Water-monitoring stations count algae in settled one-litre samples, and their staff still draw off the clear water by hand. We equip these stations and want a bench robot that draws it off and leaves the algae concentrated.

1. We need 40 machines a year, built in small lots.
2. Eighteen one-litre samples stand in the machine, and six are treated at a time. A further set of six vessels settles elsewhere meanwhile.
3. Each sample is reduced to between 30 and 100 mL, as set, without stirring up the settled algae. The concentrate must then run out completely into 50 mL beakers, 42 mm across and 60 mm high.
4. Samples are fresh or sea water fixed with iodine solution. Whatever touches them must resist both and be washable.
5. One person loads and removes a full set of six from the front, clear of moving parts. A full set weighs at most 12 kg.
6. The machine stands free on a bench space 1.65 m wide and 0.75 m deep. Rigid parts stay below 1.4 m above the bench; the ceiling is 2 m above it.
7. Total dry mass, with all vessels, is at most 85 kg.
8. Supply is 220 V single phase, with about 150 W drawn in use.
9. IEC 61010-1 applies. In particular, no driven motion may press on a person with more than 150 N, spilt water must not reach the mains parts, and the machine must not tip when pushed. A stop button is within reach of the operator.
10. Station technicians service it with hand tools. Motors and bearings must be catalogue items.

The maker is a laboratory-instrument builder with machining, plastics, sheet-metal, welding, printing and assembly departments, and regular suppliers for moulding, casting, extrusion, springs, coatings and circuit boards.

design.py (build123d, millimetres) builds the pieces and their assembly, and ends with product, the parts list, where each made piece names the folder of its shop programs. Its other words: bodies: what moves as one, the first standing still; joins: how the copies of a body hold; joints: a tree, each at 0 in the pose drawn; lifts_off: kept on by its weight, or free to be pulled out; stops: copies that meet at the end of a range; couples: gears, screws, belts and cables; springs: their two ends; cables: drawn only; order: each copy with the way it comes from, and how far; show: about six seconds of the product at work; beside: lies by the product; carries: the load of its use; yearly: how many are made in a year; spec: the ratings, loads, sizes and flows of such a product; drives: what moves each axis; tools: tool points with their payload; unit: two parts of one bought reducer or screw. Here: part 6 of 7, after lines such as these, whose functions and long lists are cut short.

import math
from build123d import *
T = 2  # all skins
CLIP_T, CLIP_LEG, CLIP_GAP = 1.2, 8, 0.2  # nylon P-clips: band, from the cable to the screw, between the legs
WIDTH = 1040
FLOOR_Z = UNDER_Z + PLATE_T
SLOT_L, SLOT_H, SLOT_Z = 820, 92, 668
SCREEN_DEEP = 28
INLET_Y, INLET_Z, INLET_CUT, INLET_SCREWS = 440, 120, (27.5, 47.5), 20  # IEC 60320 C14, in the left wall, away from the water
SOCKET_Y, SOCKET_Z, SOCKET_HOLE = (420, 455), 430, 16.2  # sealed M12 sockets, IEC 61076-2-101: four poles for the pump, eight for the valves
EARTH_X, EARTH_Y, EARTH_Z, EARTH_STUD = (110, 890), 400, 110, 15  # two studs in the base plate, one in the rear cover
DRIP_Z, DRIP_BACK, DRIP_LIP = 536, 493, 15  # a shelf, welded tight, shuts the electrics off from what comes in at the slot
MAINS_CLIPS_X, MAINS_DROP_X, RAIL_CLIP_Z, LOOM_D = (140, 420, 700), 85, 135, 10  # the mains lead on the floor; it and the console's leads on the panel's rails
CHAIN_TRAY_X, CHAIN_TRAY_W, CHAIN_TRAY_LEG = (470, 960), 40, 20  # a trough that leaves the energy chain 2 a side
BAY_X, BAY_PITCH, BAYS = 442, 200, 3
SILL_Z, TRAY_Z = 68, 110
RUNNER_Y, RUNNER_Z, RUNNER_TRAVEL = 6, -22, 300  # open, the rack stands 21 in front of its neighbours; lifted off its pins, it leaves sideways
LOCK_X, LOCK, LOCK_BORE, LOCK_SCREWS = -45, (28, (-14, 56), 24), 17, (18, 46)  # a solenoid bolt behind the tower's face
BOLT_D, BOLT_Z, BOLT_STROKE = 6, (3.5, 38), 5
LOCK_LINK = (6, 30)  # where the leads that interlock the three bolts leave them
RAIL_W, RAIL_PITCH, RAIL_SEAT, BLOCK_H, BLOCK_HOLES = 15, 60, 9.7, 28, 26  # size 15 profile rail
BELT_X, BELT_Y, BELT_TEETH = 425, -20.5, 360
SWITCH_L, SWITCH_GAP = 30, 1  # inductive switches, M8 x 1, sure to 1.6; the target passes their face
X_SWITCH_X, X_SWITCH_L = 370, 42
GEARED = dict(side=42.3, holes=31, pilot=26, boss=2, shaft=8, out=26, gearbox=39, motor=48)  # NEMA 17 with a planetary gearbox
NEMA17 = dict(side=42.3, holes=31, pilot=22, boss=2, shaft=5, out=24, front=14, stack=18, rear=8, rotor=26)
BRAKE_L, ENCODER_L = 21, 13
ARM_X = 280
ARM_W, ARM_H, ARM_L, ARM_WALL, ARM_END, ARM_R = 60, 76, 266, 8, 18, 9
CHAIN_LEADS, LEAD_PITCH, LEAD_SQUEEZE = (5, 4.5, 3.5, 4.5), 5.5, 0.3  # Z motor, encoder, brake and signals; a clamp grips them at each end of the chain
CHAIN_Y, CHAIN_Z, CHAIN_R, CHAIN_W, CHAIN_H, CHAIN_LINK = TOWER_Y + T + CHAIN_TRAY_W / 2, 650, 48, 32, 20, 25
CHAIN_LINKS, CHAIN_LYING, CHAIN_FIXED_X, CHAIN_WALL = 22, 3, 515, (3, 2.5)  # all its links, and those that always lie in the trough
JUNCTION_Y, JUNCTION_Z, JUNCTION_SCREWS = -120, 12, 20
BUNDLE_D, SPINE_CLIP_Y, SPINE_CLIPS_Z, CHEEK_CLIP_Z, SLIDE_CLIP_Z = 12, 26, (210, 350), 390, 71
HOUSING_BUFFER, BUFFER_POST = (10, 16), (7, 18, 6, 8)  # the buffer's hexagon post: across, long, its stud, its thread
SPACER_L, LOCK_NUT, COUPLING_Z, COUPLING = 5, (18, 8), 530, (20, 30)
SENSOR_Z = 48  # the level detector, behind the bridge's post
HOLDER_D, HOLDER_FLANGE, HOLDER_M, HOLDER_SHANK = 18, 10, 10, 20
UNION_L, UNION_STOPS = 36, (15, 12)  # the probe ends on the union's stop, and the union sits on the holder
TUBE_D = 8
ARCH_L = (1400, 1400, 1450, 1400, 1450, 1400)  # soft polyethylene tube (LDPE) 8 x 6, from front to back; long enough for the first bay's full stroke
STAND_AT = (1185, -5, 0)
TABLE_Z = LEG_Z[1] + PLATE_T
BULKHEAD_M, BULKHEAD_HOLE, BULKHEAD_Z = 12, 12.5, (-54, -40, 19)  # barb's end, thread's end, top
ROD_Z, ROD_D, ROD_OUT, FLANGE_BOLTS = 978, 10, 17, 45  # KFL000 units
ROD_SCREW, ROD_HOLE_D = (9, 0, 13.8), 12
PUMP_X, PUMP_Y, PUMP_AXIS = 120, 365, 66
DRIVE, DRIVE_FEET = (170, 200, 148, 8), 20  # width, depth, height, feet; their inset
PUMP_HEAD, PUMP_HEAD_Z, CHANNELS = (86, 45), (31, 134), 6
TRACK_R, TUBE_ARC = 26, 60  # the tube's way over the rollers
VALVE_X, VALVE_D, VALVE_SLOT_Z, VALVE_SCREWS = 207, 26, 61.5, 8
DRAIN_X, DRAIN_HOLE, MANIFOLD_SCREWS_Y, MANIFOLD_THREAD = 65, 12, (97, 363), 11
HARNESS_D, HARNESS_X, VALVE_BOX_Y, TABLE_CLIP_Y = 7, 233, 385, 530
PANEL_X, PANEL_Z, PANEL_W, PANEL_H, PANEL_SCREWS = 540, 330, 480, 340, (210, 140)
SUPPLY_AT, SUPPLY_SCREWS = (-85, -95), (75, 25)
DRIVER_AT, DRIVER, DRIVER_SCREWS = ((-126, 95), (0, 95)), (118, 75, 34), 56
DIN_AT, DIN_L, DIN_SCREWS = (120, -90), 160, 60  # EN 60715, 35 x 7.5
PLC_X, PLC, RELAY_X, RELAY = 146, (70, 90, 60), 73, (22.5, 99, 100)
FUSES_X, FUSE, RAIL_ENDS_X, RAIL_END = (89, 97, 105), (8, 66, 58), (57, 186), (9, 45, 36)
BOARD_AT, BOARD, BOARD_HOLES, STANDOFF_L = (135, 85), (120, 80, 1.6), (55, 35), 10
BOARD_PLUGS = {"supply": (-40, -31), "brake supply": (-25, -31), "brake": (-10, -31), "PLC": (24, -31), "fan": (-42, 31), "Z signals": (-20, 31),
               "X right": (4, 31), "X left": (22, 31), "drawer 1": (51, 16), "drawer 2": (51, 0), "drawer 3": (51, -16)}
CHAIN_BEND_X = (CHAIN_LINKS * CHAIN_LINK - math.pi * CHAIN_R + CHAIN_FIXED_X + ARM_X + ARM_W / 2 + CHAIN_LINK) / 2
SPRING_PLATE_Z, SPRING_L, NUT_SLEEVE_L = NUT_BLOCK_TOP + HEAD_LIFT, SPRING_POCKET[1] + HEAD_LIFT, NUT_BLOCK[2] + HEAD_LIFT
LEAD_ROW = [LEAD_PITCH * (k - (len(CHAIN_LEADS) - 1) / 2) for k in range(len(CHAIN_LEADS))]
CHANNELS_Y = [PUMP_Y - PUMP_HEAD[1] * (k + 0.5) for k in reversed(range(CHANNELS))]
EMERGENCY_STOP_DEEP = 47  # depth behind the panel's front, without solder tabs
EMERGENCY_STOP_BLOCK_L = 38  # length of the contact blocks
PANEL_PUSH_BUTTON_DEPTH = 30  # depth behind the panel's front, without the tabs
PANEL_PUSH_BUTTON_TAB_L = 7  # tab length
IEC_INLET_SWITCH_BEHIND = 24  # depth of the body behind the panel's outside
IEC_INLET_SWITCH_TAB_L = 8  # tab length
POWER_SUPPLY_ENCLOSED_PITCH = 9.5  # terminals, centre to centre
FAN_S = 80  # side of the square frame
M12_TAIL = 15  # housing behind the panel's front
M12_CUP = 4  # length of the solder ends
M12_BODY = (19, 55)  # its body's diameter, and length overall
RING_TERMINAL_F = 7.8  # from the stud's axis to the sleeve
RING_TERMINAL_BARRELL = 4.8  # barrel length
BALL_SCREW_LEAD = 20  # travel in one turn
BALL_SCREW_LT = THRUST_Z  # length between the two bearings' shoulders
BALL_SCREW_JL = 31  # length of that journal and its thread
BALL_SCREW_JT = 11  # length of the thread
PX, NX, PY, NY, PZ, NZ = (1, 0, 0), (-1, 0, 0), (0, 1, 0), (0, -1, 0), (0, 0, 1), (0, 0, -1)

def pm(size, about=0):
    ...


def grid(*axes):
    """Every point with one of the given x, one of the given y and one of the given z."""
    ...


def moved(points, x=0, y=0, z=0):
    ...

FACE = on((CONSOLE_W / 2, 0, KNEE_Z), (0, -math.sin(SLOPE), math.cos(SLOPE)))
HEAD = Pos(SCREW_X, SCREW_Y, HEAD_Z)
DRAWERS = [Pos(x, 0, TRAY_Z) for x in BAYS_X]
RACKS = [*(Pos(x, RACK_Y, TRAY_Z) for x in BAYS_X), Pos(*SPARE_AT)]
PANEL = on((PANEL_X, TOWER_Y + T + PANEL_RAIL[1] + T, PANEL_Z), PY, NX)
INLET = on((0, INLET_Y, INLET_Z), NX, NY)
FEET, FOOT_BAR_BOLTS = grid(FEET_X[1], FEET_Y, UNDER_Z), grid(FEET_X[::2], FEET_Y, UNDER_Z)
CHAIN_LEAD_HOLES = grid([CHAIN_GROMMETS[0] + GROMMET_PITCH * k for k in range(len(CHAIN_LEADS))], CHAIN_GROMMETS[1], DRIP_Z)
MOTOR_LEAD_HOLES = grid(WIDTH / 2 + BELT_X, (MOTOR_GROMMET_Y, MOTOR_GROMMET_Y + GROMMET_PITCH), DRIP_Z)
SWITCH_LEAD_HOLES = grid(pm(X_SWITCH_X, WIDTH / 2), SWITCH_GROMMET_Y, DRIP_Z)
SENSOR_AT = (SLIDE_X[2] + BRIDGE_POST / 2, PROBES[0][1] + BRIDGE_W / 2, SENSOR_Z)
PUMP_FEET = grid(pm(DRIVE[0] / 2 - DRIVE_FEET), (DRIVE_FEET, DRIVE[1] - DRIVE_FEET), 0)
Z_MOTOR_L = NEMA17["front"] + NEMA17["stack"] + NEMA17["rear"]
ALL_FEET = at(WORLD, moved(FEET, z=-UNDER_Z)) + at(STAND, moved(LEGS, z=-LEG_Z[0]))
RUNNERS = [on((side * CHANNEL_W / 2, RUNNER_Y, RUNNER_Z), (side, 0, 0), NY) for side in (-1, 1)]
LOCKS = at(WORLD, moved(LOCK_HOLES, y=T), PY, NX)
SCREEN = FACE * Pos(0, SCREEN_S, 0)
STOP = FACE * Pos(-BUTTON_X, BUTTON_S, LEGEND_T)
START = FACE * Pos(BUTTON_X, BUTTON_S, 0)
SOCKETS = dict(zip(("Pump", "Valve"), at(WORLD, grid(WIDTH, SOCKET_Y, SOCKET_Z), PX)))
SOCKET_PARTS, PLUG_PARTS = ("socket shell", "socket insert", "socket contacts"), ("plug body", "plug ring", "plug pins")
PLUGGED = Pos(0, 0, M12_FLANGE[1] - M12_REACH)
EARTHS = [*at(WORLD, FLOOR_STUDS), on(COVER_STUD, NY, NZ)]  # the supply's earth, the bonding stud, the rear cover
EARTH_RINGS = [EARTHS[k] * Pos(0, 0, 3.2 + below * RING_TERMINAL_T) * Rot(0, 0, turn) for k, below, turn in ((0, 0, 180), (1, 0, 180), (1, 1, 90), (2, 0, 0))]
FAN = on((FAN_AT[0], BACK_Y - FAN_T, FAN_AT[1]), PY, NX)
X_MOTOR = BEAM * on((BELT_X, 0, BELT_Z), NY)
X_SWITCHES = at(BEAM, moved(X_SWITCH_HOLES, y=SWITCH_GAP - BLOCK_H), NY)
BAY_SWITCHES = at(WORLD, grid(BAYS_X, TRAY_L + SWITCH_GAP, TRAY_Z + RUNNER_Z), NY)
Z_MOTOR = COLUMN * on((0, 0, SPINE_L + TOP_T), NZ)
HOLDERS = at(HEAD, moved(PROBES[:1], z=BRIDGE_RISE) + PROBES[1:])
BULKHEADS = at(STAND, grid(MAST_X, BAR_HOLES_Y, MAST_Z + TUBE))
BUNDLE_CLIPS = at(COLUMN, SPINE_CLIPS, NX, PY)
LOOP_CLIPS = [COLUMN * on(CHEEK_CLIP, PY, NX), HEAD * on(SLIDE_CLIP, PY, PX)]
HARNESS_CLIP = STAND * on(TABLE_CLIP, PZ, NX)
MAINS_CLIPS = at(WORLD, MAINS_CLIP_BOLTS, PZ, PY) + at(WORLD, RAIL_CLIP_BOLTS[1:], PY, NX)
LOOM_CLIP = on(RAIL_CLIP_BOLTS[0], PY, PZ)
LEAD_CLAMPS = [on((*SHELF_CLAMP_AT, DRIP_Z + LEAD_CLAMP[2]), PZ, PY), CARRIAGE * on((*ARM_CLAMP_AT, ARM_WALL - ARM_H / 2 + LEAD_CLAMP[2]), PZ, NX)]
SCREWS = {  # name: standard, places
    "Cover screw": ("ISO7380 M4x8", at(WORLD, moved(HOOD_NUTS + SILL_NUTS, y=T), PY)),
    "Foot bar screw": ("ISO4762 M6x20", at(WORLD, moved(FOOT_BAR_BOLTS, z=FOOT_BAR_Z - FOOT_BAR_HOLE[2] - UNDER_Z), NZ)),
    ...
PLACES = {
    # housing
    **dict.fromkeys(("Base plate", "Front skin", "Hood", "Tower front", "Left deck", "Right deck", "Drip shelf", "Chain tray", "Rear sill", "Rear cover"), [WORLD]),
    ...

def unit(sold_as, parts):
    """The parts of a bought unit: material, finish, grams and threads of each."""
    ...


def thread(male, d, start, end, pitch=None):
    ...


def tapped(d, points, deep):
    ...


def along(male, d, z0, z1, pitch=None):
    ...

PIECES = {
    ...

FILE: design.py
    **{name: entry for axis in "XZ" for name, entry in unit("profile rail block size 15, four rows of balls, with wipers", {
        f"{axis} block": ("bearing steel", "blackened steel", 180, *tapped(4, grid(pm(BLOCK_HOLES / 2), pm(BLOCK_HOLES / 2), BLOCK_H), -5))}).items()},
    **unit("closed-loop geared stepper motor NEMA 17 x 48, 1.7 A, 1000-line encoder, planetary gearbox 5:1, 2 N m at the output, 200 N radial", {
        "X motor case": ("steel", "blackened steel", 690, *tapped(3, grid(pm(GEARED["holes"] / 2), pm(GEARED["holes"] / 2), 0), -6)), "X motor output": ("steel", "steel", 18)}),
    **unit("closed-loop stepper motor NEMA 17 x 40, 0.4 N m, 1.7 A, with power-off brake 0.3 N m 24 V and 1000-line encoder", {
        "Z motor case": ("aluminium", "aluminium", 90, *tapped(3, grid(pm(NEMA17["holes"] / 2), pm(NEMA17["holes"] / 2), 0), -4.5)), "Z motor stator": ("steel", "steel", 130),
        "Z motor rotor": ("steel", "steel", 62), "Z brake": ("steel", "blackened steel", 170), "Z encoder": ("ABS", "black plastic", 30), "Z motor plug": ("PA6", "black plastic", 8)}),
    **unit("timing pulley HTD 5M, 20 teeth, 15 mm belt, bore 8", {
        "X pulley": ("aluminium", "aluminium", 42, thread(False, 4, (4, 0, 4), (11.5, 0, 4)), thread(False, 4, (0, 4, 4), (0, 11.5, 4))),
        "X pulley set screws": ("steel", "blackened steel", 1, thread(True, 4, (3.5, 0, 4), (9.5, 0, 4)), thread(True, 4, (0, 4, 4), (0, 10, 4)))}),
    **unit("toothed idler pulley HTD 5M, 20 teeth, 15 mm belt, for 688 bearings", {"Idler pulley": ("aluminium", "aluminium", 28)}),
    "X belt": {"bought": f"timing belt HTD 5M, 15 wide, endless, {BELT_TEETH} teeth", "material": "rubber", "finish": "black rubber", "grams": 94, "flexible": True},
    **unit("toothed belt clamp plate HTD 5M, 15 mm belt", {"Belt clamp": ("aluminium", "aluminium", 19)}),
    **unit("precision shim 8 x 10 x 0.5", {"Axle shim": ("stainless steel 304", "stainless steel", 0.1)}),
    **unit("bearing spacer 8.2 x 10 x 10", {"Axle spacer": ("steel", "steel", 2)}),
    **unit("thick washer 4.3 x 14 x 3", {"Axle washer": ("steel", "zinc steel", 3.3)}),
    **{name: entry for axis in "XZ" for name, entry in unit("rubber buffer 10 x 8 on an M4 stud", {f"{axis} buffer": ("rubber", "black rubber", 2, along(True, 4, -6, 0))}).items()},
    **unit("capacitive level detector for a sampling probe, potted, 24 V 0.5 W, self-zeroing, NPN output, with a socket for one switch", {"Level detector": ("PA6", "black plastic", 15)}),
    **unit("junction box for four sensors, with trunk socket", {"Signal junction": ("PA6", "black plastic", 15)}),
    **unit("junction box for six valves, with trunk socket", {"Valve box": ("PA6", "black plastic", 18)}),
    **{name: {"bought": f"nylon P-clip {d} mm, 10 wide, M4, black", "material": "PA6", "finish": "black plastic", "grams": grams, "flexible": True}
       for name, d, grams in (("Bundle clip", BUNDLE_D, 0.95), ("Loop clip", 3, 0.5), ("Harness clip", HARNESS_D, 0.7), ("Mains clip", HARNESS_D, 0.7), ("Loom clip", LOOM_D, 0.85))},
    "Probe clip": {"bought": "contact clip for a 6 mm tube, with crimp tab", "material": "phosphor bronze", "finish": "tin", "grams": 0.5, "flexible": True},
    **unit(f"energy chain 15 x 26, R{CHAIN_R}, {CHAIN_LINKS} links of {CHAIN_LINK}, with a flange end and a flat end", {
        "Chain head": ("PA6", "black plastic", 55), "Chain bend": ("PA6", "black plastic", 62), "Chain foot": ("PA6", "black plastic", 55)}),
    **unit(f"ground ball screw and nut 12 x {BALL_SCREW_LEAD}, {BALL_SCREW_LT} between shoulders, with a collar for its fixed bearing, 2 kN, flush grease nipple", {
        "Ball screw": ("bearing steel", "steel", 445, along(True, 10, -BALL_SCREW_JL, BALL_SCREW_JT - BALL_SCREW_JL, 1)), "Ball nut": ("bearing steel", "steel", 137)}),
    **unit("angular contact ball bearing 7000, 10 x 26 x 8, sealed", {"Thrust bearing inner ring": ("bearing steel", "steel", 7), "Thrust bearing outer ring": ("bearing steel", "steel", 12)}),
    "Screw circlip": {"bought": "shaft circlip DIN 471 8 x 0.8, groove 7.6 x 0.9", "material": "spring steel", "finish": "blackened steel", "grams": 0.2, "flexible": True},
    **unit(f"spacer sleeve 4.2 x 6 x {NUT_SLEEVE_L}, stainless", {"Nut sleeve": ("stainless steel 304", "stainless steel", 4)}),
    **unit(f"hexagon spacer M4 x {BUFFER_POST[1]}, male and female, stainless", {
        "Buffer post": ("stainless steel 304", "stainless steel", 6, along(True, 4, -BUFFER_POST[2], 0), along(False, 4, BUFFER_POST[1] - BUFFER_POST[3], BUFFER_POST[1]))}),
    **unit("ground spacer ring 10 x 15 x 5", {"Bearing spacer": ("steel", "steel", 4)}),
    **unit("bearing lock nut M10 x 1, self-locking", {"Bearing lock nut": ("steel", "blackened steel", 9, along(False, 10, 0, LOCK_NUT[1], 1))}),
    **unit("bellows coupling 20 x 30, bores 5 and 8, clamp hubs, 1.5 N m", {"Coupling": ("aluminium", "aluminium", 20)}),
    **unit("threaded insert M10 for 30 x 30 x 2 tube", {"Leg insert": ("PA6", "black plastic", 18, along(False, 10, -4, 24))}),
    **unit("ribbed plug for 30 x 30 x 2 tube", {"Bar plug": ("HDPE", "white plastic", 5)}),
    **unit("reducing compression union for 6 and 8 mm tube, PVDF", {"Probe union": ("PVDF", "light grey plastic", 6)}),
    **unit("bulkhead union M12 x 1 for a 30 mm wall, 8 mm compression to 5 mm barb, PVDF", {
        "Bulkhead union": ("PVDF", "white plastic", 12, along(True, BULKHEAD_M, BULKHEAD_Z[1], 0, 1)), "Bulkhead nut": ("PVDF", "white plastic", 1.2, along(False, BULKHEAD_M, 0, 5, 1))}),
    **unit("push-in nylon bush 11 x 8.6 x 6, black", {"Beam bush": ("PA6", "black plastic", 0.3)}),
    **unit("push-in nylon bush 11 x 8.6 x 9, black", {"Drop bush": ("PA6", "black plastic", 0.5)}),
    **unit("push-in nylon bush 20 x 17 x 8, black", {"Entry bush": ("PA6", "black plastic", 0.9)}),
    **unit("membrane grommet for a 12 mm hole and a lead of 3 to 5 mm, IP67, EPDM", {"Shelf grommet": ("rubber EPDM", "black rubber", 0.8)}),
    **unit("blind grommet for a 12 mm hole, EPDM", {"Shelf plug": ("rubber EPDM", "black rubber", 0.9)}),
    **unit("push-in nylon bush 25 x 21.5 x 9, black", {"Riser bush": ("PA6", "black plastic", 1.6)}),
    **unit("oval flange bearing unit KFL000, bore 10, with set screws", {"Flange bearing housing": ("zinc", "zinc steel", 42), "Flange bearing ring": ("bearing steel", "steel", 14, thread(False, 3, ROD_SCREW, (ROD_D / 2, *ROD_SCREW[1:])))}),
    **unit("spacer sleeve 6.3 x 10 x 30", {"Flange sleeve": ("steel", "zinc steel", 11)}),
    **unit("peristaltic pump, six heads, stepper motor 2 N m with driver and encoder, 24 V 40 W, 10 to 100 rpm, RS-485", {
        "Pump drive": ("steel", "#85888b paint", 3300, *tapped(4, PUMP_FEET, DRIVE[3])),
        "Pump keypad": ("PC", "#24262a plastic", 60), "Pump heads": ("PPS-GF40", "#1c1d1f plastic", 1800), "Pump levers": ("stainless steel 304", "stainless steel", 42),
        "Pump rotor": ("stainless steel 304", "stainless steel", 720), "Pump support": ("aluminium", "#9a9c9e paint", 160), "Pump foot": ("rubber", "black rubber", 3)}),
    **unit("solenoid pinch valve for 8 mm tube, 24 V 4 W, normally shut", {
        "Pinch valve": ("steel", "#1c1d1f paint", 120, *tapped(3, grid(pm(VALVE_SCREWS), 0, 0), 7)), "Pinch valve plunger": ("stainless steel 304", "stainless steel", 12)}),
    **unit("barbed manifold, six inlets and one outlet, PP", {"Waste manifold": ("PP", "white plastic", 120, *tapped(4, grid(0, MANIFOLD_SCREWS_Y, 0), -MANIFOLD_THREAD))}),
}


def every(*names):
    return [f"{name}-{k + 1}" for name in names for k in range(len(PLACES[name]))]


def share(k, groups, *names):
    """The k-th of so many equal shares of each piece's copies."""
    return [copy for name in names for size in [len(PLACES[name]) // groups] for copy in every(name)[k * size:(k + 1) * size]]


def join(kind, name, host):
    """Each copy of a piece with the copy of the host that carries it."""
    hosts, guests = every(host), every(name)
    return [[copy, hosts[k * len(hosts) // len(guests)], kind] for k, copy in enumerate(guests)]


def world(place, point=(0, 0, 0)):
    return [round(v, 2) for v in (place * Pos(*point)).position]


def heading(place, way=PZ):
    return [round(v, 4) + 0 for v in (place * Pos(*way)).position - place.position]


DIN_PARTS = ("PLC", "Safety relay", "Fuse terminal", "Rail end")
RACK_PARTS = ("Rack foot", "Rack shelf", "Rack top", "Rack post")
VESSEL_PARTS = ("Vessel cone", "Vessel tube", "Vessel cap", "Stopcock", "Stopcock key", "Stopcock gasket")
DRAWER_PARTS = ("Drawer front", "Front stiffener", "Drawer tray", "Drawer corner", "Tray slide rail", "Tray nut", "Tray slide screw with thread lock", "Rack pin", "Rack pin screw with thread lock",
                "Lock pin", "Lock pin screw with thread lock", "Catch strike", "Strike nut")

BODIES = {
    "frame": ["Base plate-1"],
    "carriage": every("Carriage plate", "X block", "X block screw", "Belt saddle", "Saddle screw", "Belt clamp", "Belt clamp screw", "Arm", "Arm bolt", "Arm dowel", "Arm cover", "Arm cover screw",
                      "Signal junction", "Junction screw", "Chain head", "Chain head screw", "Spine", "Spine bolt", "Spine dowel", "Z rail", "Z rail screw", "Front cheek", "Rear cheek", "Cheek screw",
                      "Column foot", "Foot bolt", "Foot bearing outer ring", "Bearing housing", "Housing bolt", "Housing dowel", "Thrust bearing outer ring", "Bearing retainer", "Retainer screw",
                      "Z motor plate", "Top bolt", "Z motor case", "Z motor stator", "Z brake", "Z encoder", "Z motor plug", "Z motor screw", "Coupling cover", "Coupling cover screw",
                      "Rail guard", "Rail guard screw", "Buffer post", "Z buffer", "Z home switch", "Z switch nut", "Riser bush", "Drop bush", "Entry bush", "Arm clamp screw", "Arm clamp nut",
                      "Bundle clip", "Column clip screw") + ["Loop clip-1", "Lead clamp-3", "Lead clamp-4"],
    "chain bend": every("Chain bend"),
    "nut": every("Ball nut", "Nut sleeve", "Spring plate", "Spring plate screw"),
    "head": every("Z slide", "Z block", "Z block screw", "Nut block", "Nut block screw", "Head spring", "Crash switch", "Crash switch nut", "Level detector", "Level detector screw", "Probe union",
                  "Head plate", "Head plate screw", "Head gusset", "Gusset back screw",
                  "Head underside screw", "Probe bridge", "Probe holder", "Holder nut", "Probe set screw", "Level probe", "Probe", "Probe tip", "Probe clip", "Slide clip screw") + ["Loop clip-2"],
    "x shaft": every("X motor output", "X pulley", "X pulley set screws"),
    "idler": every("Idler pulley", "Idler bearing outer ring"),
    "z shaft": every("Ball screw", "Thrust bearing inner ring", "Foot bearing inner ring", "Screw circlip", "Bearing spacer", "Bearing lock nut", "Coupling", "Z motor rotor"),
    **{f"drawer {k + 1}": share(k, BAYS, *DRAWER_PARTS) + share(k, len(RACKS), *RACK_PARTS, *VESSEL_PARTS) for k in range(BAYS)},
    **{f"{side} slide {k + 1}": share(2 * k + n, 2 * BAYS, "Middle slide rail", "Slide latch") for k in range(BAYS) for n, side in enumerate(("left", "right"))},
    **{f"lock {k + 1}": share(k, BAYS, "Lock bolt") for k in range(BAYS)},
    "pump rotor": every("Pump rotor"),
    "guide rod": every("Guide rod", "Flange bearing ring", "Rod set screw"),
    "fan rotor": every("Fan rotor"),
    "stop head": every("Stop head"),
    "start button": every("Start button"),
}

WELDS = {"Base plate": ("Front skin", "Hood", "Tower front", "Console side", "Left deck", "Right deck", "Upright", "Panel rail", "Rear sill"), "Upright": ("Beam ledge",),
         "Tower front": ("Hood", "Console side", "Left deck", "Right deck", "Panel rail", "Drip shelf", "Chain tray"),
         "Front skin": ("Hood", "Console side", "Left deck", "Right deck"), "Hood": ("Upright", "Drip shelf", "Rear sill"), "Drip shelf": ("Upright",),
         "Drawer tray": ("Drawer front", "Drawer corner", "Front stiffener"), "Drawer front": ("Drawer corner", "Front stiffener"), "Rack foot": ("Rack post",), "Rack shelf": ("Rack post",), "Rack top": ("Rack post",),
         "Stand table": ("Stand leg", "Mast post"), "Mast bar": ("Mast post",)}
JOINS = [
    *(pair for host, names in WELDS.items() for name in names for pair in join("weld", name, host)),
    *([f"Long rail-{2 * side + level + 1}", f"Stand leg-{2 * side + end + 1}", "weld"] for side in (0, 1) for level in (0, 1) for end in (0, 1)),
    *([f"Cross rail-{2 * end + level + 1}", f"Stand leg-{2 * side + end + 1}", "weld"] for side in (0, 1) for level in (0, 1) for end in (0, 1)),
    *([f"{rail}-{k}", "Stand table-1", "weld"] for rail in ("Long rail", "Cross rail") for k in (2, 4)),
    *(pair for name, host in (("Hood nut", "Hood"), ("Sill nut", "Rear sill"), ("Panel rail nut", "Panel rail"), ("Chain tray nut", "Chain tray"), ("Tray nut", "Drawer tray"),
                              ("Base nut", "Base plate"), ("Channel nut", "Slide channel"), ("Table nut", "Stand table"), ("Panel nut", "Electrics panel"), ("Board standoff", "Electrics panel"),
                              ("Arm dowel", "Arm"), ("Spine dowel", "Spine"), ("Housing dowel", "Bearing housing"), ("Guard insert", "Pulley guard"),
                              ("Rail clip nut", "Panel rail"), ("Shelf nut", "Drip shelf"), ("Idler bearing outer ring", "Idler pulley"))
      for pair in join("press", name, host)),
    *([stud, host, "press"] for stud, host in zip(every("Earth stud"), ("Base plate-1", "Base plate-1", "Rear cover-1"))),
    *(pair for name, host in (("Leg insert", "Stand leg"), ("Bar plug", "Mast bar"), ("Beam bush", "X beam"), ("Riser bush", "Arm"), ("Drop bush", "Arm"), ("Entry bush", "Arm"))
      for pair in join("press", name, host)),
    *join("snap", "Shelf grommet", "Drip shelf"), *join("snap", "Shelf plug", "Drip shelf"),
    *join("crimp", "Beam rivet nut", "Upright"), *join("crimp", "Foot rivet nut", "Base plate"), *join("crimp", "Bar rivet nut", "Base plate"),
    *([nut, "Upright-2", "crimp"] for nut in every("Wall rivet nut")), *([nut, rail, "crimp"] for nut, rail in zip(every("Rail rivet nut"), every("Long rail"))),
    *(pair for name in SOCKETS for pair in join("crimp", f"{name} socket insert", f"{name} socket shell")),
    *([union, tube, "crimp"] for union, tube in zip(every("Probe union"), every("Level probe", "Probe"))),  # the nut swages the ferrule onto the probe
    *join("glue", "Vessel tube", "Vessel cone"), *join("glue", "Stop legend", "Front skin"), *join("glue", "Screen glass", "Screen"),
    *join("rests", "Stopcock gasket", "Stopcock"),  # it lies on the shoulder, and the thread squeezes it against the cone
    *join("rests", "Vessel cap", "Vessel tube"), *join("rests", "Vessel cone", "Rack shelf"),
    *([f"Rack foot-{k + 1}", f"Drawer tray-{k + 1}", "rests"] for k in range(BAYS)),
    *(pair for name in DIN_PARTS for pair in join("snap", name, "DIN rail")),  # a screw inside each end bracket clamps it too
    *join("clamp", "Coupling", "Ball screw"), *join("clamp", "Coupling", "Z motor rotor"), *join("clamp", "Probe clip", "Level probe"),
]


def put(what, way=PZ, travel=60):
    return {"put": every(what) if isinstance(what, str) and what in PLACES else [what] if isinstance(what, str) else what, "from": list(way), "travel": travel}


def axial(name, travel=None, only=None, sign=1):
    """The copies of a piece go in along their own axes, one step for each direction."""
    travel = travel or int(SCREWS[name][0].split("x")[1]) + 2
    ways = {}
    for copy, place in zip(every(name), PLACES[name]):
        if only is None or copy in only:
            ways.setdefault(tuple(heading(place, (0, 0, sign))), []).append(copy)
    return [put(group, way, travel) for way, group in ways.items()]


def led(what, *moves):
    """A way in of several straight moves, given from the piece's place outward."""
    return {"put": every(what) if isinstance(what, str) else what, "path": [[round(v * length, 2) for v in way] for way, length in moves]}


def group(name, way, travel, *steps):
    return [{"group": name, "steps": list(steps)}, put("@" + name, way, travel)]


def channel_steps(k):
    def own(*names):
        return share(k, BAYS, *names)
    return [*group(f"channel {k + 1}", PZ, 100, put(own("Slide channel")), *axial("Channel nut", 10, own("Channel nut")),
                   *(put(list(rails), way, 20) for *rails, way in zip(own("Wall slide rail"), own("Middle slide rail"), own("Slide latch"), (NX, PX))), *axial("Wall slide screw", 14, own("Wall slide screw"))),
            *axial("Channel screw", only=own("Channel screw"))]


def drawer_steps(k):
    def own(*names):
        return share(k, BAYS, *names)
    built, goes_in = group(f"drawer {k + 1}", NY, 330, put(own("Drawer tray")), *axial("Tray nut", 10, own("Tray nut")),
                           put(own("Drawer corner"), NZ, 40), put(own("Drawer front"), NY, 35), put(own("Front stiffener"), PY, 20), put(own("Catch strike"), PY, 10), put(own("Strike nut"), NY, 10),
                           put(own("Lock pin"), PY, 10), *axial("Lock pin screw with thread lock", only=own("Lock pin screw with thread lock")),
                           *axial("Tray slide rail", 10, own("Tray slide rail"), -1), *axial("Tray slide screw with thread lock", only=own("Tray slide screw with thread lock")),
                           put(own("Rack pin"), PZ, 20), *axial("Rack pin screw with thread lock", only=own("Rack pin screw with thread lock")))
    latches = {copy: heading(DRAWERS[k] * runner, (0, -4, 0)) for copy, runner in zip(own("Slide latch"), RUNNERS)}
    return [built, {**goes_in, "aside": {**latches, f"Lock bolt-{k + 1}": [0, 0, BOLT_STROKE]}}]  # the lock pin's nose lifts the bolt


def rack_steps(k):
    def own(*names):
        return share(k, len(RACKS), *names)
    return [*group(f"rack {k + 1}", PZ, 330, put(own("Rack shelf")), put(own("Rack post")[::2], NY, 20), put(own("Rack post")[1::2], PY, 20),
                   put(own("Rack foot"), NZ, 20), put(own("Rack top"), PZ, 20)),
            *(step for n, (cone, tube, gasket, cock, key) in enumerate(zip(*map(own, ("Vessel cone", "Vessel tube", "Stopcock gasket", "Stopcock", "Stopcock key"))))
              for step in group(f"vessel {k + 1}.{n + 1}", PZ, 300, put([cone]), put([tube], PZ, 10), *group(f"cock {k + 1}.{n + 1}", NZ, 15, put([cock, key]), put([gasket], PZ, 15)))),
            put(own("Vessel cap"), PZ, 15)]


def earth_steps(k, moves, *rings):
    stack = [f"Earth nut-{k}"], *([f"Earth terminal-{n}", f"Earth terminal sleeve-{n}"] for n in rings), [f"Earth washer-{k}"], [f"Earth nut-{k + len(EARTHS)}"]
    return [led(layer, *moves) for layer in stack]


FACE_OUT, FACE_IN = heading(FACE), heading(FACE, NZ)
ONTO_FLOOR = ((PZ, 35), (PY, 130))  # in from behind, over the sill, and down
ORDER = [
    # the housing is welded; rear sill, hood, shelf, rails and tray get their clinch nuts first
    put("Base plate"), put("Base nut", NZ, 10), put(every("Earth stud")[:2], NZ, 18), put("Tower front"), put("Console side", NY), put("Upright"),
    *group("drip shelf", PZ, 290, put("Drip shelf"), put("Shelf nut", NZ, 10)), put("Beam ledge", PY, 20),
    *(step for k in (0, 1) for step in group(f"panel rail {k + 1}", PY, 30, put([every("Panel rail")[k]]), put(share(k, 2, "Panel rail nut", "Rail clip nut"), NY, 10))),
    *group("chain tray", PY, 60, put("Chain tray"), put("Chain tray nut", NZ, 10)), *group("sill", PZ, 30, put("Rear sill"), put("Sill nut", NY, 10)), put("Left deck"), put("Right deck"),
    *group("hood", PZ, 800, put("Hood"), put("Hood nut", NY, 400)), put("Front skin", NY, 300),
    # it is coated, and gets its rivet nuts and feet
    put("Beam rivet nut", PY, 20), put("Foot rivet nut", NZ, 25), put("Bar rivet nut", NZ, 25), put("Wall rivet nut", PX, 25), put("Shelf grommet", PZ, 10),
    *(step for k in range(len(FEET)) for step in group(f"foot {k + 1}", NZ, 30, put([f"Foot stud-{k + 1}", f"Foot base-{k + 1}"]), put([f"Foot lock nut-{k + 1}"], PZ, 35))),
    put("Foot bar", NZ, 20), *axial("Foot bar screw"),
    put([copy for name in ("Foot stud", "Foot base") for copy in every(name)[len(ALL_FEET):]], NZ, 45), put(every("Foot lock nut")[len(ALL_FEET):], PZ, 30),
    # console and electrics
    put(every("Screen", "Screen glass"), FACE_OUT, 40),
    *(led(share(k, 2, "Screen clamp"), (heading(FACE, way), 5), (FACE_IN, 40), (PY, 500)) for k, way in enumerate((PY, NY))), led("Screen clamp screw", (FACE_IN, 24), (PY, 500)),
    put("Stop legend", FACE_OUT, 5), put(every("Stop body", "Stop head"), FACE_OUT, 20), *(led(name, (FACE_IN, 50), (PX, 25), (PY, 500)) for name in ("Stop nut", "Stop contacts")),
    put(every("Start body", "Start button"), FACE_OUT, 40), put("Start nut", FACE_IN, 40),
    put(every("Mains inlet", "Mains rocker"), NX, 35), *axial("Inlet screw"), put("Inlet nut", PX, 10),
    *(step for name in SOCKETS for step in (put(every(*(f"{name} {part}" for part in SOCKET_PARTS)), PX, 25), put(f"{name} socket nut", NX, 20))),
    *earth_steps(1, ONTO_FLOOR, 1), *earth_steps(2, ONTO_FLOOR, 2, 3),
    *(step for k in range(BAYS) for step in channel_steps(k)), put(every("Lock body", "Lock bolt"), PY, 30), *axial("Lock screw"),
    *(step for k in range(BAYS) for step in group(f"drawer switch {k + 1}", PY, 15, put([f"Drawer switch-{k + 1}"]), put([f"Drawer switch nut-{BAYS + k + 1}"], NY, 20))),
    put(every("Drawer switch nut")[:BAYS], NY, 12), put("Catch magnet", NY, 10), put("Magnet nut", PY, 10),
    *group("electrics", PY, 200, put("Electrics panel"), put("Panel nut", NY, 10), put("Board standoff", NY, 12), put(every("Power supply", "Terminal cover"), PY), *axial("Supply screw"),
           put(every("X driver", "Z driver"), PY), *axial("Driver screw"), put("DIN rail", PY), *axial("DIN rail screw"), *(put([copy], PY, 20) for copy in every(*DIN_PARTS)),
           put("Interface board", PY), *axial("Board screw")),
    *axial("Panel screw"), *(led(every(name)[:len(MAINS_CLIPS_X)], *ONTO_FLOOR) for name in ("Mains clip", "Housing clip screw")),
    put(every("Mains clip", "Loom clip")[len(MAINS_CLIPS_X):], PY, 200), put(every("Housing clip screw")[len(MAINS_CLIPS_X):], PY, 200), led("Levelling screw", (NZ, 80), (PY, 120)),
    # the X unit is built on its beam, goes in from behind and lands on the ledges
    *group("X unit", PY, 420,
           put("X beam"), put("Beam bush", PY, 10), put("X home switch", NY, 20), put("X switch nut", NY, 30),
           put("X rail", NY, 20), *axial("X rail screw"), put(every("X block")[2:], NX, 260), put(every("X block")[:2], NX, 150),
           *group("carriage", NY, 20, put("Arm"), put("Arm dowel", PY, 12), put("Carriage plate", PY, 12), *axial("Arm bolt"), put("Belt saddle", PZ, 20), *axial("Saddle screw"),
                  put("Signal junction", NX), *axial("Junction screw"), put("Riser bush", PZ, 12), put("Drop bush", NZ, 12), put("Entry bush", NX, 60)),
           *axial("X block screw"), put("Stop block", NY), *axial("Stop block screw"), *axial("X buffer", 10),
           put("X motor plate", NY, 20), put("Idler plate", NY, 20), *axial("End plate screw"),
           put(every("X motor case", "X motor output"), PY, 35), *axial("X motor screw"), put(every("X pulley", "X pulley set screws"), NY, 30),
           put("Idler axle", NY, 10), put("Axle washer", PY, 5), *axial("Axle screw"), *axial("Jack screw"),
           *group("idler", NY, 30, put("Idler pulley"), put(["Idler bearing inner ring-1", "Idler bearing outer ring-1"], PY, 10), put("Axle spacer", NY, 20),
                  put(["Idler bearing inner ring-2", "Idler bearing outer ring-2"], NY, 10)),
           put("Axle shim", NY, 5), put("Axle clip", NX, 15),
           {"put": every("X belt"), "in_place": "wound"},  # it is rolled on while the idler is slack
           put("Belt clamp", PZ, 8), *axial("Belt clamp screw"),
           *(step for k in (0, 1) for step in group(f"guard {k + 1}", NY, 35, put(share(k, 2, "Pulley guard")), put(share(k, 2, "Guard insert"), PY, 10))), *axial("Guard screw")),
    *axial("Beam bolt", 65), {"put": every("Chain foot", "Chain bend", "Chain head"), "in_place": "threaded"}, *axial("Chain foot screw", 45), *axial("Chain head screw"),
    # the beam is levelled, and the leads are drawn through the chain and clamped at both its ends
    put("Shelf plug", PZ, 10), put("Lead clamp-1", PZ, 20), put("Lead clamp-2", PZ, 20), *axial("Shelf clamp screw"),
    put("Lead clamp-3", NX, 50), put("Lead clamp-4", NX, 50), *axial("Arm clamp screw"), put("Arm clamp nut", PZ, 12),
    # drawers, racks and vessels
    *(step for k in range(BAYS) for step in drawer_steps(k)), *(step for k in range(len(RACKS)) for step in rack_steps(k)),
    # the column is built with its head and bolted to the arm
    *group("column", PX, 15,
           put("Spine"), put("Spine dowel", NX, 12), put("Z rail", PX, 20), *axial("Z rail screw"), put("Rail guard", PX, 20), *axial("Rail guard screw"), put(["Z block-1"], PZ, 195), put(["Z block-2"], PZ, 135),
           *group("screw", PX, 12, put("Bearing housing"), put("Housing dowel", NX, 12), put("Buffer post", NZ, 10), put("Z buffer-2", NZ, 10),
                  *(put([f"Thrust bearing inner ring-{k}", f"Thrust bearing outer ring-{k}"], PZ, 20) for k in (1, 2)), put("Bearing retainer", PZ, 10), *axial("Retainer screw"),
                  *group("ball screw", NZ, 60, put(every("Ball screw", "Ball nut")), put("Nut block", PZ, 160), put("Nut sleeve", PZ, 40), put("Head spring", PZ, 30),
                         put("Spring plate", PZ, 125), *axial("Spring plate screw")),
                  put("Bearing spacer", PZ, 40), put("Bearing lock nut", PZ, 35), put("Coupling", PZ, 20)),
           *axial("Housing bolt"),
           put(every("Foot bearing inner ring", "Foot bearing outer ring"), NZ, 15), put("Screw circlip", NZ, 5), *group("foot", NZ, 15, put("Column foot"), put("Z buffer-1", PZ, 10)), *axial("Foot bolt"),
           *group("Z motor", PZ, 30, put("Z motor plate"), put(every("Z motor case", "Z motor stator", "Z motor rotor", "Z brake", "Z encoder", "Z motor plug"), PZ, 30), *axial("Z motor screw")),
           *axial("Top bolt"), put("Coupling cover", PX, 45), *axial("Coupling cover screw"), put("Z home switch", NX, 15), put("Z switch nut", NX, 25), put("Bundle clip", NX, 20),
           *group("head", PX, 30, put("Head plate"), put("Head gusset", PZ, 10), *group("bridge", PZ, 10, put("Probe bridge"), put("Level detector", PY, 10), *axial("Level detector screw")),
                  *axial("Head underside screw"), put("Z slide", NX, 10), *axial("Head plate screw"), *axial("Gusset back screw")),
           *axial("Z block screw"), *axial("Nut block screw"), put("Crash switch", PX, 15), put("Crash switch nut", PX, 25)),
    *axial("Spine bolt"), led("Arm cover", (NX, 4), (NY, 400)), led("Arm cover screw", (NX, 12), (NY, 400)), put("Front cheek", NY, 20), put("Rear cheek", PY, 20), *axial("Cheek screw"),
    put("Loop clip", PY, 10), *axial("Column clip screw"), *axial("Slide clip screw"),
    put("Probe holder", PZ, 25), put("Holder nut", NZ, 12), put(every("Level probe", "Probe"), PZ, 500), put("Probe union", PZ, 20), *axial("Probe set screw"), put("Probe tip", NZ, 15), put("Probe clip", PY, 10),
    *group("rear cover", PY, 40, put("Rear cover"), put("Earth stud-3", PY, 18), *earth_steps(3, [(NY, 15)], 4), put(every("Fan frame", "Fan rotor"), NY, 20), *axial("Fan screw"),
           *(led(share(k, 2, "Fan nut"), (NY, 6), (way, 20)) for k, way in enumerate((NX, PX)))),
    *axial("Cover screw"),
    # the stand
    *group("stand", PZ, 20, put("Stand table"), put("Table nut", NZ, 10), put("Stand leg", NZ, 20), put(share(0, 2, "Long rail"), NX, 40), put(share(1, 2, "Long rail"), PX, 40),
           put(share(0, 2, "Cross rail"), NY, 40), put(share(1, 2, "Cross rail"), PY, 40), put("Mast post", PZ, 20), put("Mast bar", PZ, 20), *axial("Bar plug", 20), put("Bulkhead union", PZ, 60), put("Bulkhead nut", NZ, 25), put("Leg insert", NZ, 30), put("Rail rivet nut", NX, 25),
           *(step for k in range(len(FEET), len(ALL_FEET)) for step in group(f"foot {k + 1}", NZ, 30, put([f"Foot stud-{k + 1}", f"Foot base-{k + 1}"]), put([f"Foot lock nut-{k + 1}"], PZ, 35)))),
    *(put([f"Flange bearing housing-{k}", f"Flange bearing ring-{k}"], way, 20) for k, way in ((1, NY), (2, PY))), *axial("Flange sleeve", 32), *axial("Flange bolt"), *axial("Flange washer", 12), *axial("Flange nut", 12), put("Guide rod", NY, 420), *axial("Rod set screw"),
    put("Waste manifold", NZ, 25), *axial("Manifold screw"), put(every("Pinch valve", "Pinch valve plunger"), PZ, 20), *axial("Valve screw"),
    put(every("Valve box", "Harness clip"), PZ, 20), *axial("Valve box screw"), *axial("Harness clip screw"),
    put(every("Pump drive", "Pump keypad", "Pump heads", "Pump levers", "Pump rotor", "Pump support", "Pump foot"), PZ, 160), *axial("Pump screw"),
    put("Stand bracket", NY, 60), *axial("Bracket bolt", 35),  # body and stand are levelled first
    *(put(every(*(f"{name} {part}" for part in PLUG_PARTS)), PX, 15) for name in SOCKETS),
]


def run(body, corners, radius):
    """Points and directions along straight runs with round bends between them."""
    points = [Vector(c) for c in corners]
    ways = [(b - a).normalized() for a, b in zip(points, points[1:])]
    stations = [(points[0], ways[0])]
    for corner, before, after in zip(points[1:], ways, ways[1:]):
        back = radius * math.tan(math.radians(before.get_angle(after)) / 2)
        stations += [(corner - before * back, before), (corner + after * back, after)] if back > 0.2 else [(corner, after)]
    return [station(body, point, way) for point, way in (*stations, (points[-1], ways[-1]))]


def station(body, point, way):
    return [body, [round(v, 1) for v in point], [round(v, 3) + 0 for v in Vector(way).normalized()]]


def cable(d, colour, through):
    return {"d": d, "finish": f"{colour} plastic", "through": through}


def lead(d, colour, *corners, body="frame"):
    return cable(d, colour, run(body, corners, BEND * d))


def panel(*points):
    return [world(PANEL, p) for p in points]


def across(a, b, lane):
    """From one terminal on the panel to another, along a lane between its two rows or below the lower one."""
    return panel(a, (a[0], lane, a[2]), (b[0], lane, b[2]), b)


def plug(name):
    return BOARD_AT[0] + BOARD_PLUGS[name][0], BOARD_AT[1] + BOARD_PLUGS[name][1], STANDOFF_L - T + BOARD[2] + 1


def to_plug(name, high, *points):
    """The points in the panel's frame, then down into a plug of the board."""
    return panel(*points, (*plug(name)[:2], high), plug(name))


def across_to_plug(a, name, lane, high):
    return to_plug(name, high, a, (a[0], lane, a[2]), (plug(name)[0], lane, high))


def from_supply(k, out, lane, *points):
    """From a terminal of the supply: 0 to 2 plus, 3 to 5 minus, 6 earth, 7 neutral, 8 live."""
    u, v, w = SUPPLY_AT[0] - 102, SUPPLY_AT[1] + 49.75 - POWER_SUPPLY_ENCLOSED_PITCH * k, 18
    return panel((u, v, w), (u - out, v, w), *([(u - out, lane, w)] if lane is not None else []), *points)


def supply_to(k, lane, b):
    return from_supply(k, 14 + 4 * k, lane, (b[0], lane, b[2]), b)


def driver(k, u):
    return DRIVER_AT[k][0] + u, DRIVER_AT[k][1] - DRIVER[1] / 2, 17


def module(u, size, side, w):
    return u, DIN_AT[1] + side * size[1] / 2, w


def relay(k, w, side=1):
    return module(RELAY_X + 7.5 * k, RELAY, side, w)


def plc(k, side=1, w=28):
    return module(PLC_X + 7.5 * k, PLC, side, w)


def fuse(k, side=1):
    return module(FUSES_X[k], FUSE, side, 26)


def through_chain(y):
    low, start = CHAIN_Z - 2 * CHAIN_R, ARM_X + ARM_W / 2 + CHAIN_LINK
    return [station("frame", (CHAIN_FIXED_X, y, low), PX), station("chain bend", (CHAIN_BEND_X, y, low), PX), station("chain bend", (CHAIN_BEND_X + CHAIN_R, y, low + CHAIN_R), PZ),
            station("chain bend", (CHAIN_BEND_X, y, CHAIN_Z), NX), station("carriage", (start, y, CHAIN_Z), NX)]


def chain_cheek(y, up):
    """One strand of a cheek of the chain's lower run, and one of its upper run."""
    stations = [station(body, Vector(point) + (-CHAIN_LYING * CHAIN_LINK * (k == 1), 0, up), way) for k, (body, point, way) in enumerate(through_chain(y))]
    return [cable(CHAIN_STRAND, "#151516", part) for part in (stations[:2], stations[3:])]


def in_clamp(k, place, along=0):
    return world(LEAD_CLAMPS[k], (LEAD_ROW[place], along, 0))


def arm_lead(colour, place, start, *end):
    """From the panel up through the shelf and its clamp, through the chain, and through the arm's bush and clamp; place counts the leads that lie side by side."""
    d, (x0, y0, _), (dy, dz) = CHAIN_LEADS[place], CHAIN_LEAD_HOLES[place], IN_ENTRY[place]
    y, low, wall, fixed, moving = CHAIN_Y + 4.8 * (place - 1.5), CHAIN_Z - 2 * CHAIN_R, ARM_X + ARM_W / 2, in_clamp(0, place, -10), in_clamp(1, place, -9)
    before = [*start, (x0, y0, DRIP_Z - 45), (x0, y0, DRIP_Z + 22), (x0, *fixed[1:]), fixed, (CHAIN_TRAY_X[0], y, low), (CHAIN_FIXED_X - CHAIN_LINK, y, low)]
    bunched = CHAIN_Y + dy, CHAIN_Z + dz
    after = [(wall + CHAIN_LINK - 3, y, CHAIN_Z), (wall + CHAIN_LINK - 6, y, CHAIN_Z), (wall + 2, *bunched), (moving[0], *bunched), moving, in_clamp(1, place, 10), *end]
    return cable(d, colour, run("frame", before, BEND * d) + through_chain(y) + run("carriage", after, BEND * d))


def in_clip(place, d):
    return world(place, (-d / 2 - CLIP_LEG, 0, d / 2 + CLIP_T))


def riser(x, y, low=CHAIN_Z):
    """From the arm's pocket up through its bush and the spine's two clips, at this offset from the bundle's middle."""
    bush, clip = world(PLACES["Riser bush"][0]), in_clip(BUNDLE_CLIPS[1], BUNDLE_D)
    return moved([(*bush[:2], low), (*bush[:2], 735), (*clip[:2], 795), (*clip[:2], clip[2] + 20)], x, y)


def console_lead(d, start, low, in_loom, end, way):
    """From under the DIN rail through the loom's clip and the hatch to a part of the console."""
    (u, _, w), tail, (x, y, z) = start, Vector(end) + Vector(way) * 30, Vector(in_clip(LOOM_CLIP, LOOM_D)) + (0, *in_loom)
    return lead(d, "grey", *panel(start, (u, low, w)), (x + 20, y, z), (tail.X, y, z), (tail.X, y, tail.Z), tuple(tail), end)


def mains_way(aside=0):
    """From behind the inlet down to the floor, along its clips, and up the panel's rail through the last."""
    (_, y, z), (x, front, _), high, back = in_clip(MAINS_CLIPS[0], HARNESS_D), in_clip(MAINS_CLIPS[-1], HARNESS_D), INLET_Z + SWITCHED_TABS[1], from_supply(8, 0, None)[0][1]
    corners = ((MAINS_DROP_X - 30, y, high), (MAINS_DROP_X, y, high), (MAINS_DROP_X, y, z), (x, y, z), (x, front, z),
               (x, front, RAIL_CLIP_Z + 12), (x, back, RAIL_CLIP_Z + 45), (x, back, RAIL_CLIP_Z + 58))
    return run("frame", moved(corners, aside, aside, aside), BEND * HARNESS_D)


def mains_core(k, side, colour):
    """Live or neutral, from the inlet's switch through the sleeve to the supply's terminal k."""
    way, terminal = mains_way(side), from_supply(k, 0, None)[0]
    tail = run("frame", (way[-1][1], (way[-1][1][0], *terminal[1:]), terminal), BEND * 2.5)[1:]
    return cable(2.5, colour, [station("frame", world(INLET, (-side * SWITCHED_TABS[0], SWITCHED_TABS[1], INLET_TAB)), PX), *way, *tail])


def socket_lead(d, colour, k, start, lane, dz=0):
    u, _, w = start
    y, z = SOCKET_Y[k], SOCKET_Z + dz
    return lead(d, colour, *panel(start, (u, lane, w), (u, lane, y - PANEL.position.Y)), (950, y, PANEL_Z + lane), (975, y, z), (SOCKET_END, y, z))


def stand_lead(k, *stations):
    """The loop between the body's socket and the stand; it hangs below the plug, so that water drips off it."""
    x, y, r = world(list(SOCKETS.values())[k] * PLUGGED, (0, 0, M12_BODY[1]))[0], SOCKET_Y[k], BEND * HARNESS_D
    dip = (((x, y, SOCKET_Z), PX), ((x + r, y, SOCKET_Z - r), NZ), ((x + 2 * r, y, SOCKET_Z - 2 * r), PX), ((x + 3 * r, y, SOCKET_Z - r), PZ))
    return cable(HARNESS_D, "black", [station("frame", *s) for s in (*dip, ((1122, y + 20, 500), PZ), *stations)])


def hose(*stations):
    return {"d": TUBE_D, "finish": "#d8d8d2 rubber", "through": list(stations)}


def arch(k):
    """LDPE tube, 8 x 6, from a probe's union to its union in the mast: two like quarters of an ellipse, which together have its cut length."""
    foot, end = Vector(world(HOLDERS[TUBE_ORDER[k]], (0, 0, HOLDER_FLANGE + UNION_L))), Vector(world(BULKHEADS[k], (0, 0, BULKHEAD_Z[2])))
    span, free = Vector(end.X - foot.X, end.Y - foot.Y), ARCH_L[k] - 2 * UNION_STOPS[1]
    rises = Vector(0, 0, math.sqrt(8 * (free / math.pi) ** 2 - span.length ** 2))
    first, half = (1 + (end.Z - foot.Z) / rises.Z) / 2, math.sqrt(0.5)
    return {**hose(station("head", foot, PZ), station("head", foot + (span * (1 - half) + rises * half) * first, span + rises),
                   station("frame", end + (rises * half - span * (1 - half)) * (1 - first), span - rises), station("frame", end, NZ)), "finish": "#d8d8d2 plastic"}


def pump_tube(k):
    """Silicone, 8 x 4.8, from the barb under the mast, past the rod, through its valve and pump head to the manifold's barb."""
    (x0, y0, _), (mast, bar, start) = STAND_AT, world(BULKHEADS[k], (0, 0, BULKHEAD_Z[0]))
    channel, crest, pump, edge = y0 + CHANNELS_Y[k], TABLE_Z + PUMP_AXIS + TRACK_R, x0 + PUMP_X, PUMP_HEAD[0] / 2
    rise = math.sqrt(TUBE_ARC ** 2 - edge ** 2)
    return hose(*(station("frame", *s) for s in (
        ((mast, bar, start), NZ), ((mast - (ROD_D + TUBE_D) / 2, bar, ROD_Z), NZ), ((mast - 8, channel + 10 * (k == 0), 660), NZ), ((x0 + VALVE_X + 12, channel, TABLE_Z + VALVE_SLOT_Z), NX),
        ((x0 + VALVE_X - 12, channel, TABLE_Z + VALVE_SLOT_Z), NX), ((pump + edge, channel, crest - TUBE_ARC + rise), (-rise, 0, edge)), ((pump, channel, crest), NX),
        ((pump - edge, channel, crest - TUBE_ARC + rise), (-rise, 0, -edge)), ((x0 + DRAIN_X - 2, channel, TABLE_Z + 40), NZ), ((x0 + DRAIN_X, channel, TABLE_Z + 10), NZ))))


def on_head(*points):
    return [Vector(world(HEAD, p)) for p in points]


BEND = 3.3  # a bend's radius, in diameters
CHAIN_STRAND = CHAIN_H / 3
SOCKET_END = WIDTH - M12_TAIL - M12_CUP
SENSOR_Y, SENSOR_ENDS = SENSOR_AT[1] + 11, pm(JUNCTION_SCREWS - 5, SENSOR_Z)
TUBE_ORDER = (0, 3, 1, 4, 2, 5)  # the probes, from front to back
INLET_TAB, SWITCHED_TABS = -IEC_INLET_SWITCH_BEHIND - IEC_INLET_SWITCH_TAB_L, (4, 17.5)
IN_ENTRY = ((-4.5, 0), (0, 2.5), (0, -2.5), (4.5, 0))  # the chain's leads, bunched in the arm's bush
RING_END = RING_TERMINAL_F + RING_TERMINAL_BARRELL - 1
JUNCTION = Vector(world(PLACES["Signal junction"][0], (0, 0, 9)))
HARNESS = Vector(in_clip(HARNESS_CLIP, HARNESS_D))
VALVE_BOX = [world(PLACES["Valve box"][0], (x, 0, 10)) for x in pm(JUNCTION_SCREWS - 5)]
LOOP = [Vector(in_clip(place, 3)) for place in LOOP_CLIPS]

# Rails, sources and loads
# 220 V, 1 A: C14 inlet, its fuse (T3.15 A) and two-pole switch, to the supply. Earth: the inlet has a stud of its own in the base plate; a second stud bonds the supply and the rear cover.
# 24 V, 8.8 A: the supply's three pairs of terminals.
# 24 V logic, 1.2 A: from the supply through the board's fuse and diode to the PLC, the safety relay, the screen (through the PLC's lead), the fan, eight switches and the level detector.
# 24 V drives: through the safety relay's three paths, each behind a fuse of its own; the stop button's two channels open two contacts in series in each path, and the start button resets them.
#   First path, T4 A: X driver (X motor 1.7 A) and Z driver (Z motor 1.7 A), which take 3 A from the rail at most; motor leads 4 x 0.5 mm2, each encoder on its own lead.
#   Second path, T3.15 A: pump (1.7 A) at the four-pole socket.
#   Third path, T2 A: the board's brake switch (Z brake 0.2 A) and, through the PLC's outputs, six valves (1 A) at the eight-pole socket and one drawer lock at a time (0.2 A).
# PLC outputs, 15: step and direction to both drivers, their common enable, the brake, six valves, three locks. RS-485 to screen and pump.
# PLC inputs, 12: from the board two Z, two X and three drawer switches, the crash switch and the level detector; each driver's alarm; the safety relay's signalling contact.
# The stop button, a driver's alarm or the crash switch ends the pulses and applies the brake; nothing then moves until the screen is answered, and Z and then X are homed anew.
# The brake's coil runs down through a two-way suppressor diode, so that the brake shuts before the head gathers speed.
# X moves only while the upper Z switch is made. Z goes down only over a shut drawer, whose lock is not fed until the upper Z switch is made again; without power all drawers stay locked.
# Only one drawer opens at a time: each lock's coil is fed through a contact in each of the other two locks, and the PLC asks the other two drawer switches as well.
# Going down, the nut pulls the head through its two springs: a cap or a hand under it meets 50 N at most, with the head's weight, when the crash switch trips at a lift of 5.
# Going up, the stalled motor gives 110 N at the nut, under the 150 N of IEC 61010-1. The screw does not lock itself; the brake holds 95 N, and slips if the head is pushed harder.
# Over the whole travel the six arches (E 200 MPa) tilt the stand with 6 N m at most, against the 17 N m that it resists even without its bracket; they lift the head with 1 N at most, and bend to R80.
# The level detector finds the surface once in each rack, before the pump starts and with the lines pumped dry; from there Z follows the volume that the pump's encoder counts.
# The leads of the X unit pass the drip shelf in grommets. Live and neutral run in a sleeve, which four clips hold.
# Leads on the panel are tied in looms, and end in ferrules, plugs or insulated receptacles, which are not drawn
CABLES = [
    # mains
    *(lead(2.5, colour, *(world(INLET, p) for p in ((7 * side, -15.5, INLET_TAB), (7 * side, -15.5, INLET_TAB - 14), (4 * side, 10.5, INLET_TAB - 14), (4 * side, 10.5, INLET_TAB))))
      for side, colour in ((-1, "brown"), (1, "blue"))),
    mains_core(8, -1, "brown"), mains_core(7, 1, "blue"), cable(HARNESS_D, "black", mains_way()),
    lead(2.5, "green", world(INLET, (0, -11.5, INLET_TAB)), (70, INLET_Y, INLET_Z - 11.5), (70, EARTH_Y, FLOOR_Z + 5.2), world(EARTH_RINGS[0], (RING_END, 0, 2))),
    lead(2.5, "green", *from_supply(6, 90, None), (840, EARTH_Y, FLOOR_Z + 5.2), world(EARTH_RINGS[1], (RING_END, 0, 2))),
    lead(2.5, "green", world(EARTH_RINGS[2], (RING_END, 0, 2)), world(EARTH_RINGS[2], (55, 0, 2)), world(EARTH_RINGS[2], (55, 170, 2)),
         world(EARTH_RINGS[3], (40, -170, 2)), world(EARTH_RINGS[3], (40, 0, 2)), world(EARTH_RINGS[3], (RING_END, 0, 2))),  # long enough to stand the cover aside
    # 24 V
    *(lead(2.5, "red", *supply_to(min(k, 1), -20 - 4 * k, fuse(k))) for k in range(len(FUSES_X))),
    *(lead(2.5, "red", *across(fuse(k, -1), relay(k - 1, 48, -1), -150 - 4 * k)) for k in range(len(FUSES_X))),
    lead(2, "red", *from_supply(2, 22, -16), *to_plug("supply", 40, (plug("supply")[0], -16, 40))),
    lead(2, "black", *from_supply(3, 26, -12), *to_plug("supply", 36, (plug("supply")[0], -12, 36))),
    lead(2.5, "black", *supply_to(4, 4, driver(0, 6))), lead(2.5, "black", *supply_to(5, 8, driver(1, 6))),
    lead(2.5, "red", *across(relay(-1, 68), driver(0, 12), 12)), lead(2.5, "red", *across(relay(-1, 64), driver(1, 12), 16)),
    lead(2, "red", *across_to_plug(relay(1, 68), "brake supply", 0, 44)),
    lead(3.5, "grey", *across_to_plug(relay(1, 48), "PLC", -8, 56)),
    socket_lead(2.5, "red", 0, relay(0, 68), -10, 3),
    lead(2.5, "black", *from_supply(3, 110, None), (940, SOCKET_Y[0], SOCKET_Z - 3), (SOCKET_END, SOCKET_Y[0], SOCKET_Z - 3)),
    # signals
    lead(6, "grey", *across_to_plug(plc(-2), "PLC", 5, 60)),
    lead(4, "grey", *across(plc(-4), driver(0, -37), 22)), lead(4, "grey", *across(plc(-3), driver(1, -37), 28)),  # step, direction, enable and alarm
    lead(3, "grey", *across(relay(0, 30), plc(0), -16)),  # the signalling contact
    *(lead(3, "black", world(place, (LOCK_LINK[0], LOCK[1][1] - 10, LOCK[2])), tail, (end[0], tail[1], tail[2]), end)
      for k, place in enumerate(LOCKS) for tail, end in [(world(place, (LOCK_LINK[0], LOCK[1][1] - 10, LOCK[2] + 16 + 5 * k)), panel(plc(-3 + k, -1, 18 + 5 * k))[0])]),
    *(lead(4, "black", *(world(place, (side * LOCK_LINK[0], LOCK_LINK[1], LOCK[2] + out)) for place, side, out in ((left, -1, 0), (left, -1, 15), (right, 1, 15), (right, 1, 0))))
      for left, right in zip(LOCKS, LOCKS[1:])),  # the interlock
    socket_lead(3.5, "grey", 0, plc(3), -22), socket_lead(6, "grey", 1, plc(4), -10),
    lead(2.5, "red", *across(relay(1, 68, -1), plc(-4, -1), -162)),
    console_lead(5, plc(3, -1), -165, (0, 2.4), world(SCREEN, (0, -34, -SCREEN_DEEP - 6)), FACE_IN),
    *(console_lead(4, relay(k, 30, -1), -180 - 8 * k, (2.05 * side, -1.7), world(STOP, (0, side * (EMERGENCY_STOP_BLOCK_L / 2 - 5), -EMERGENCY_STOP_DEEP)), FACE_IN) for k, side in ((0, -1), (1, 1))),
    *(console_lead(2, relay(-1, 30 + 8 * side, -1), -198, (3.5 * side, 1.7), world(START, (4.75 * side, 0, -PANEL_PUSH_BUTTON_DEPTH - PANEL_PUSH_BUTTON_TAB_L)), FACE_IN) for side in (-1, 1)),
    lead(3, "black", world(FAN, (0, -FAN_S / 2, 1)), world(FAN, (0, -FAN_S / 2 - 25, 1)), world(FAN, (0, -FAN_S / 2 - 25, -75)), *to_plug("fan", 84, (-320, 150, 84), (plug("fan")[0], 150, 84))),
    *(lead(3, "black", world(place, (0, 0, -SWITCH_L - 2)), world(place, (0, 0, -SWITCH_L - 22 - 4 * k)),
           *to_plug(f"drawer {k + 1}", 40 + 4 * k, (228 + 4 * k, TRAY_Z + RUNNER_Z - PANEL_Z, 20 + 4 * k), (228 + 4 * k, plug(f"drawer {k + 1}")[1], 40 + 4 * k)))
      for k, place in enumerate(BAY_SWITCHES)),

    *(lead(3, "black", world(place, (0, 0, -X_SWITCH_L - 2)), (x, y, SLOT_Z), (x, y, z - 20), *to_plug(name, 44, (plug(name)[0], z - 20 - PANEL_Z, 44)))
      for name, place, (x, y, z) in zip(("X left", "X right"), X_SWITCHES, SWITCH_LEAD_HOLES)),
    # motors
    *(lead(size, "black", *panel(driver(0, u), (driver(0, u)[0], lane, 17), (-200, lane, y - PANEL.position.Y)), (x, y, PANEL_Z + lane), (x, y, z + 60), (*end[:2], end[2] - 50), end)
      for (size, u, lane, back), (x, y, z) in zip(((5, 30, 32, 8), (4.5, -17, 38, -6)), MOTOR_LEAD_HOLES)  # the X motor and its encoder
      for end in [world(X_MOTOR, (0, -GEARED["side"] / 2, back - GEARED["gearbox"] - GEARED["motor"]))]),
    arm_lead("black", 0, panel(driver(1, 30), (30, 36, 17), (30, 36, 60)), *riser(3.3, 0), (300, 132, 1080), (305, 128, 1165), world(Z_MOTOR, (-31, -8, 1 - NEMA17["front"]))),
    arm_lead("black", 1, panel(driver(1, -17), (-17, 38, 17), (-17, 38, 66)), *riser(0, -3.6), (296, 129, 1080), (292, 112, 1140), (292, 112, 1188), (305, 112, 1223),
             world(Z_MOTOR, (-31, 8, -Z_MOTOR_L - BRAKE_L))),
    arm_lead("black", 2, to_plug("brake", 72)[::-1], *riser(0.6, 3.9), (294, 139, 1080), (294, 139, 1208), *(world(Z_MOTOR, (x, -8, -Z_MOTOR_L - 10)) for x in (-40, -21))),
    arm_lead("grey", 3, to_plug("Z signals", 78)[::-1], *((in_clamp(1, 3)[0], JUNCTION.Y, z) for z in (CHAIN_Z, JUNCTION.Z)), (JUNCTION.X - 5, JUNCTION.Y, JUNCTION.Z)),
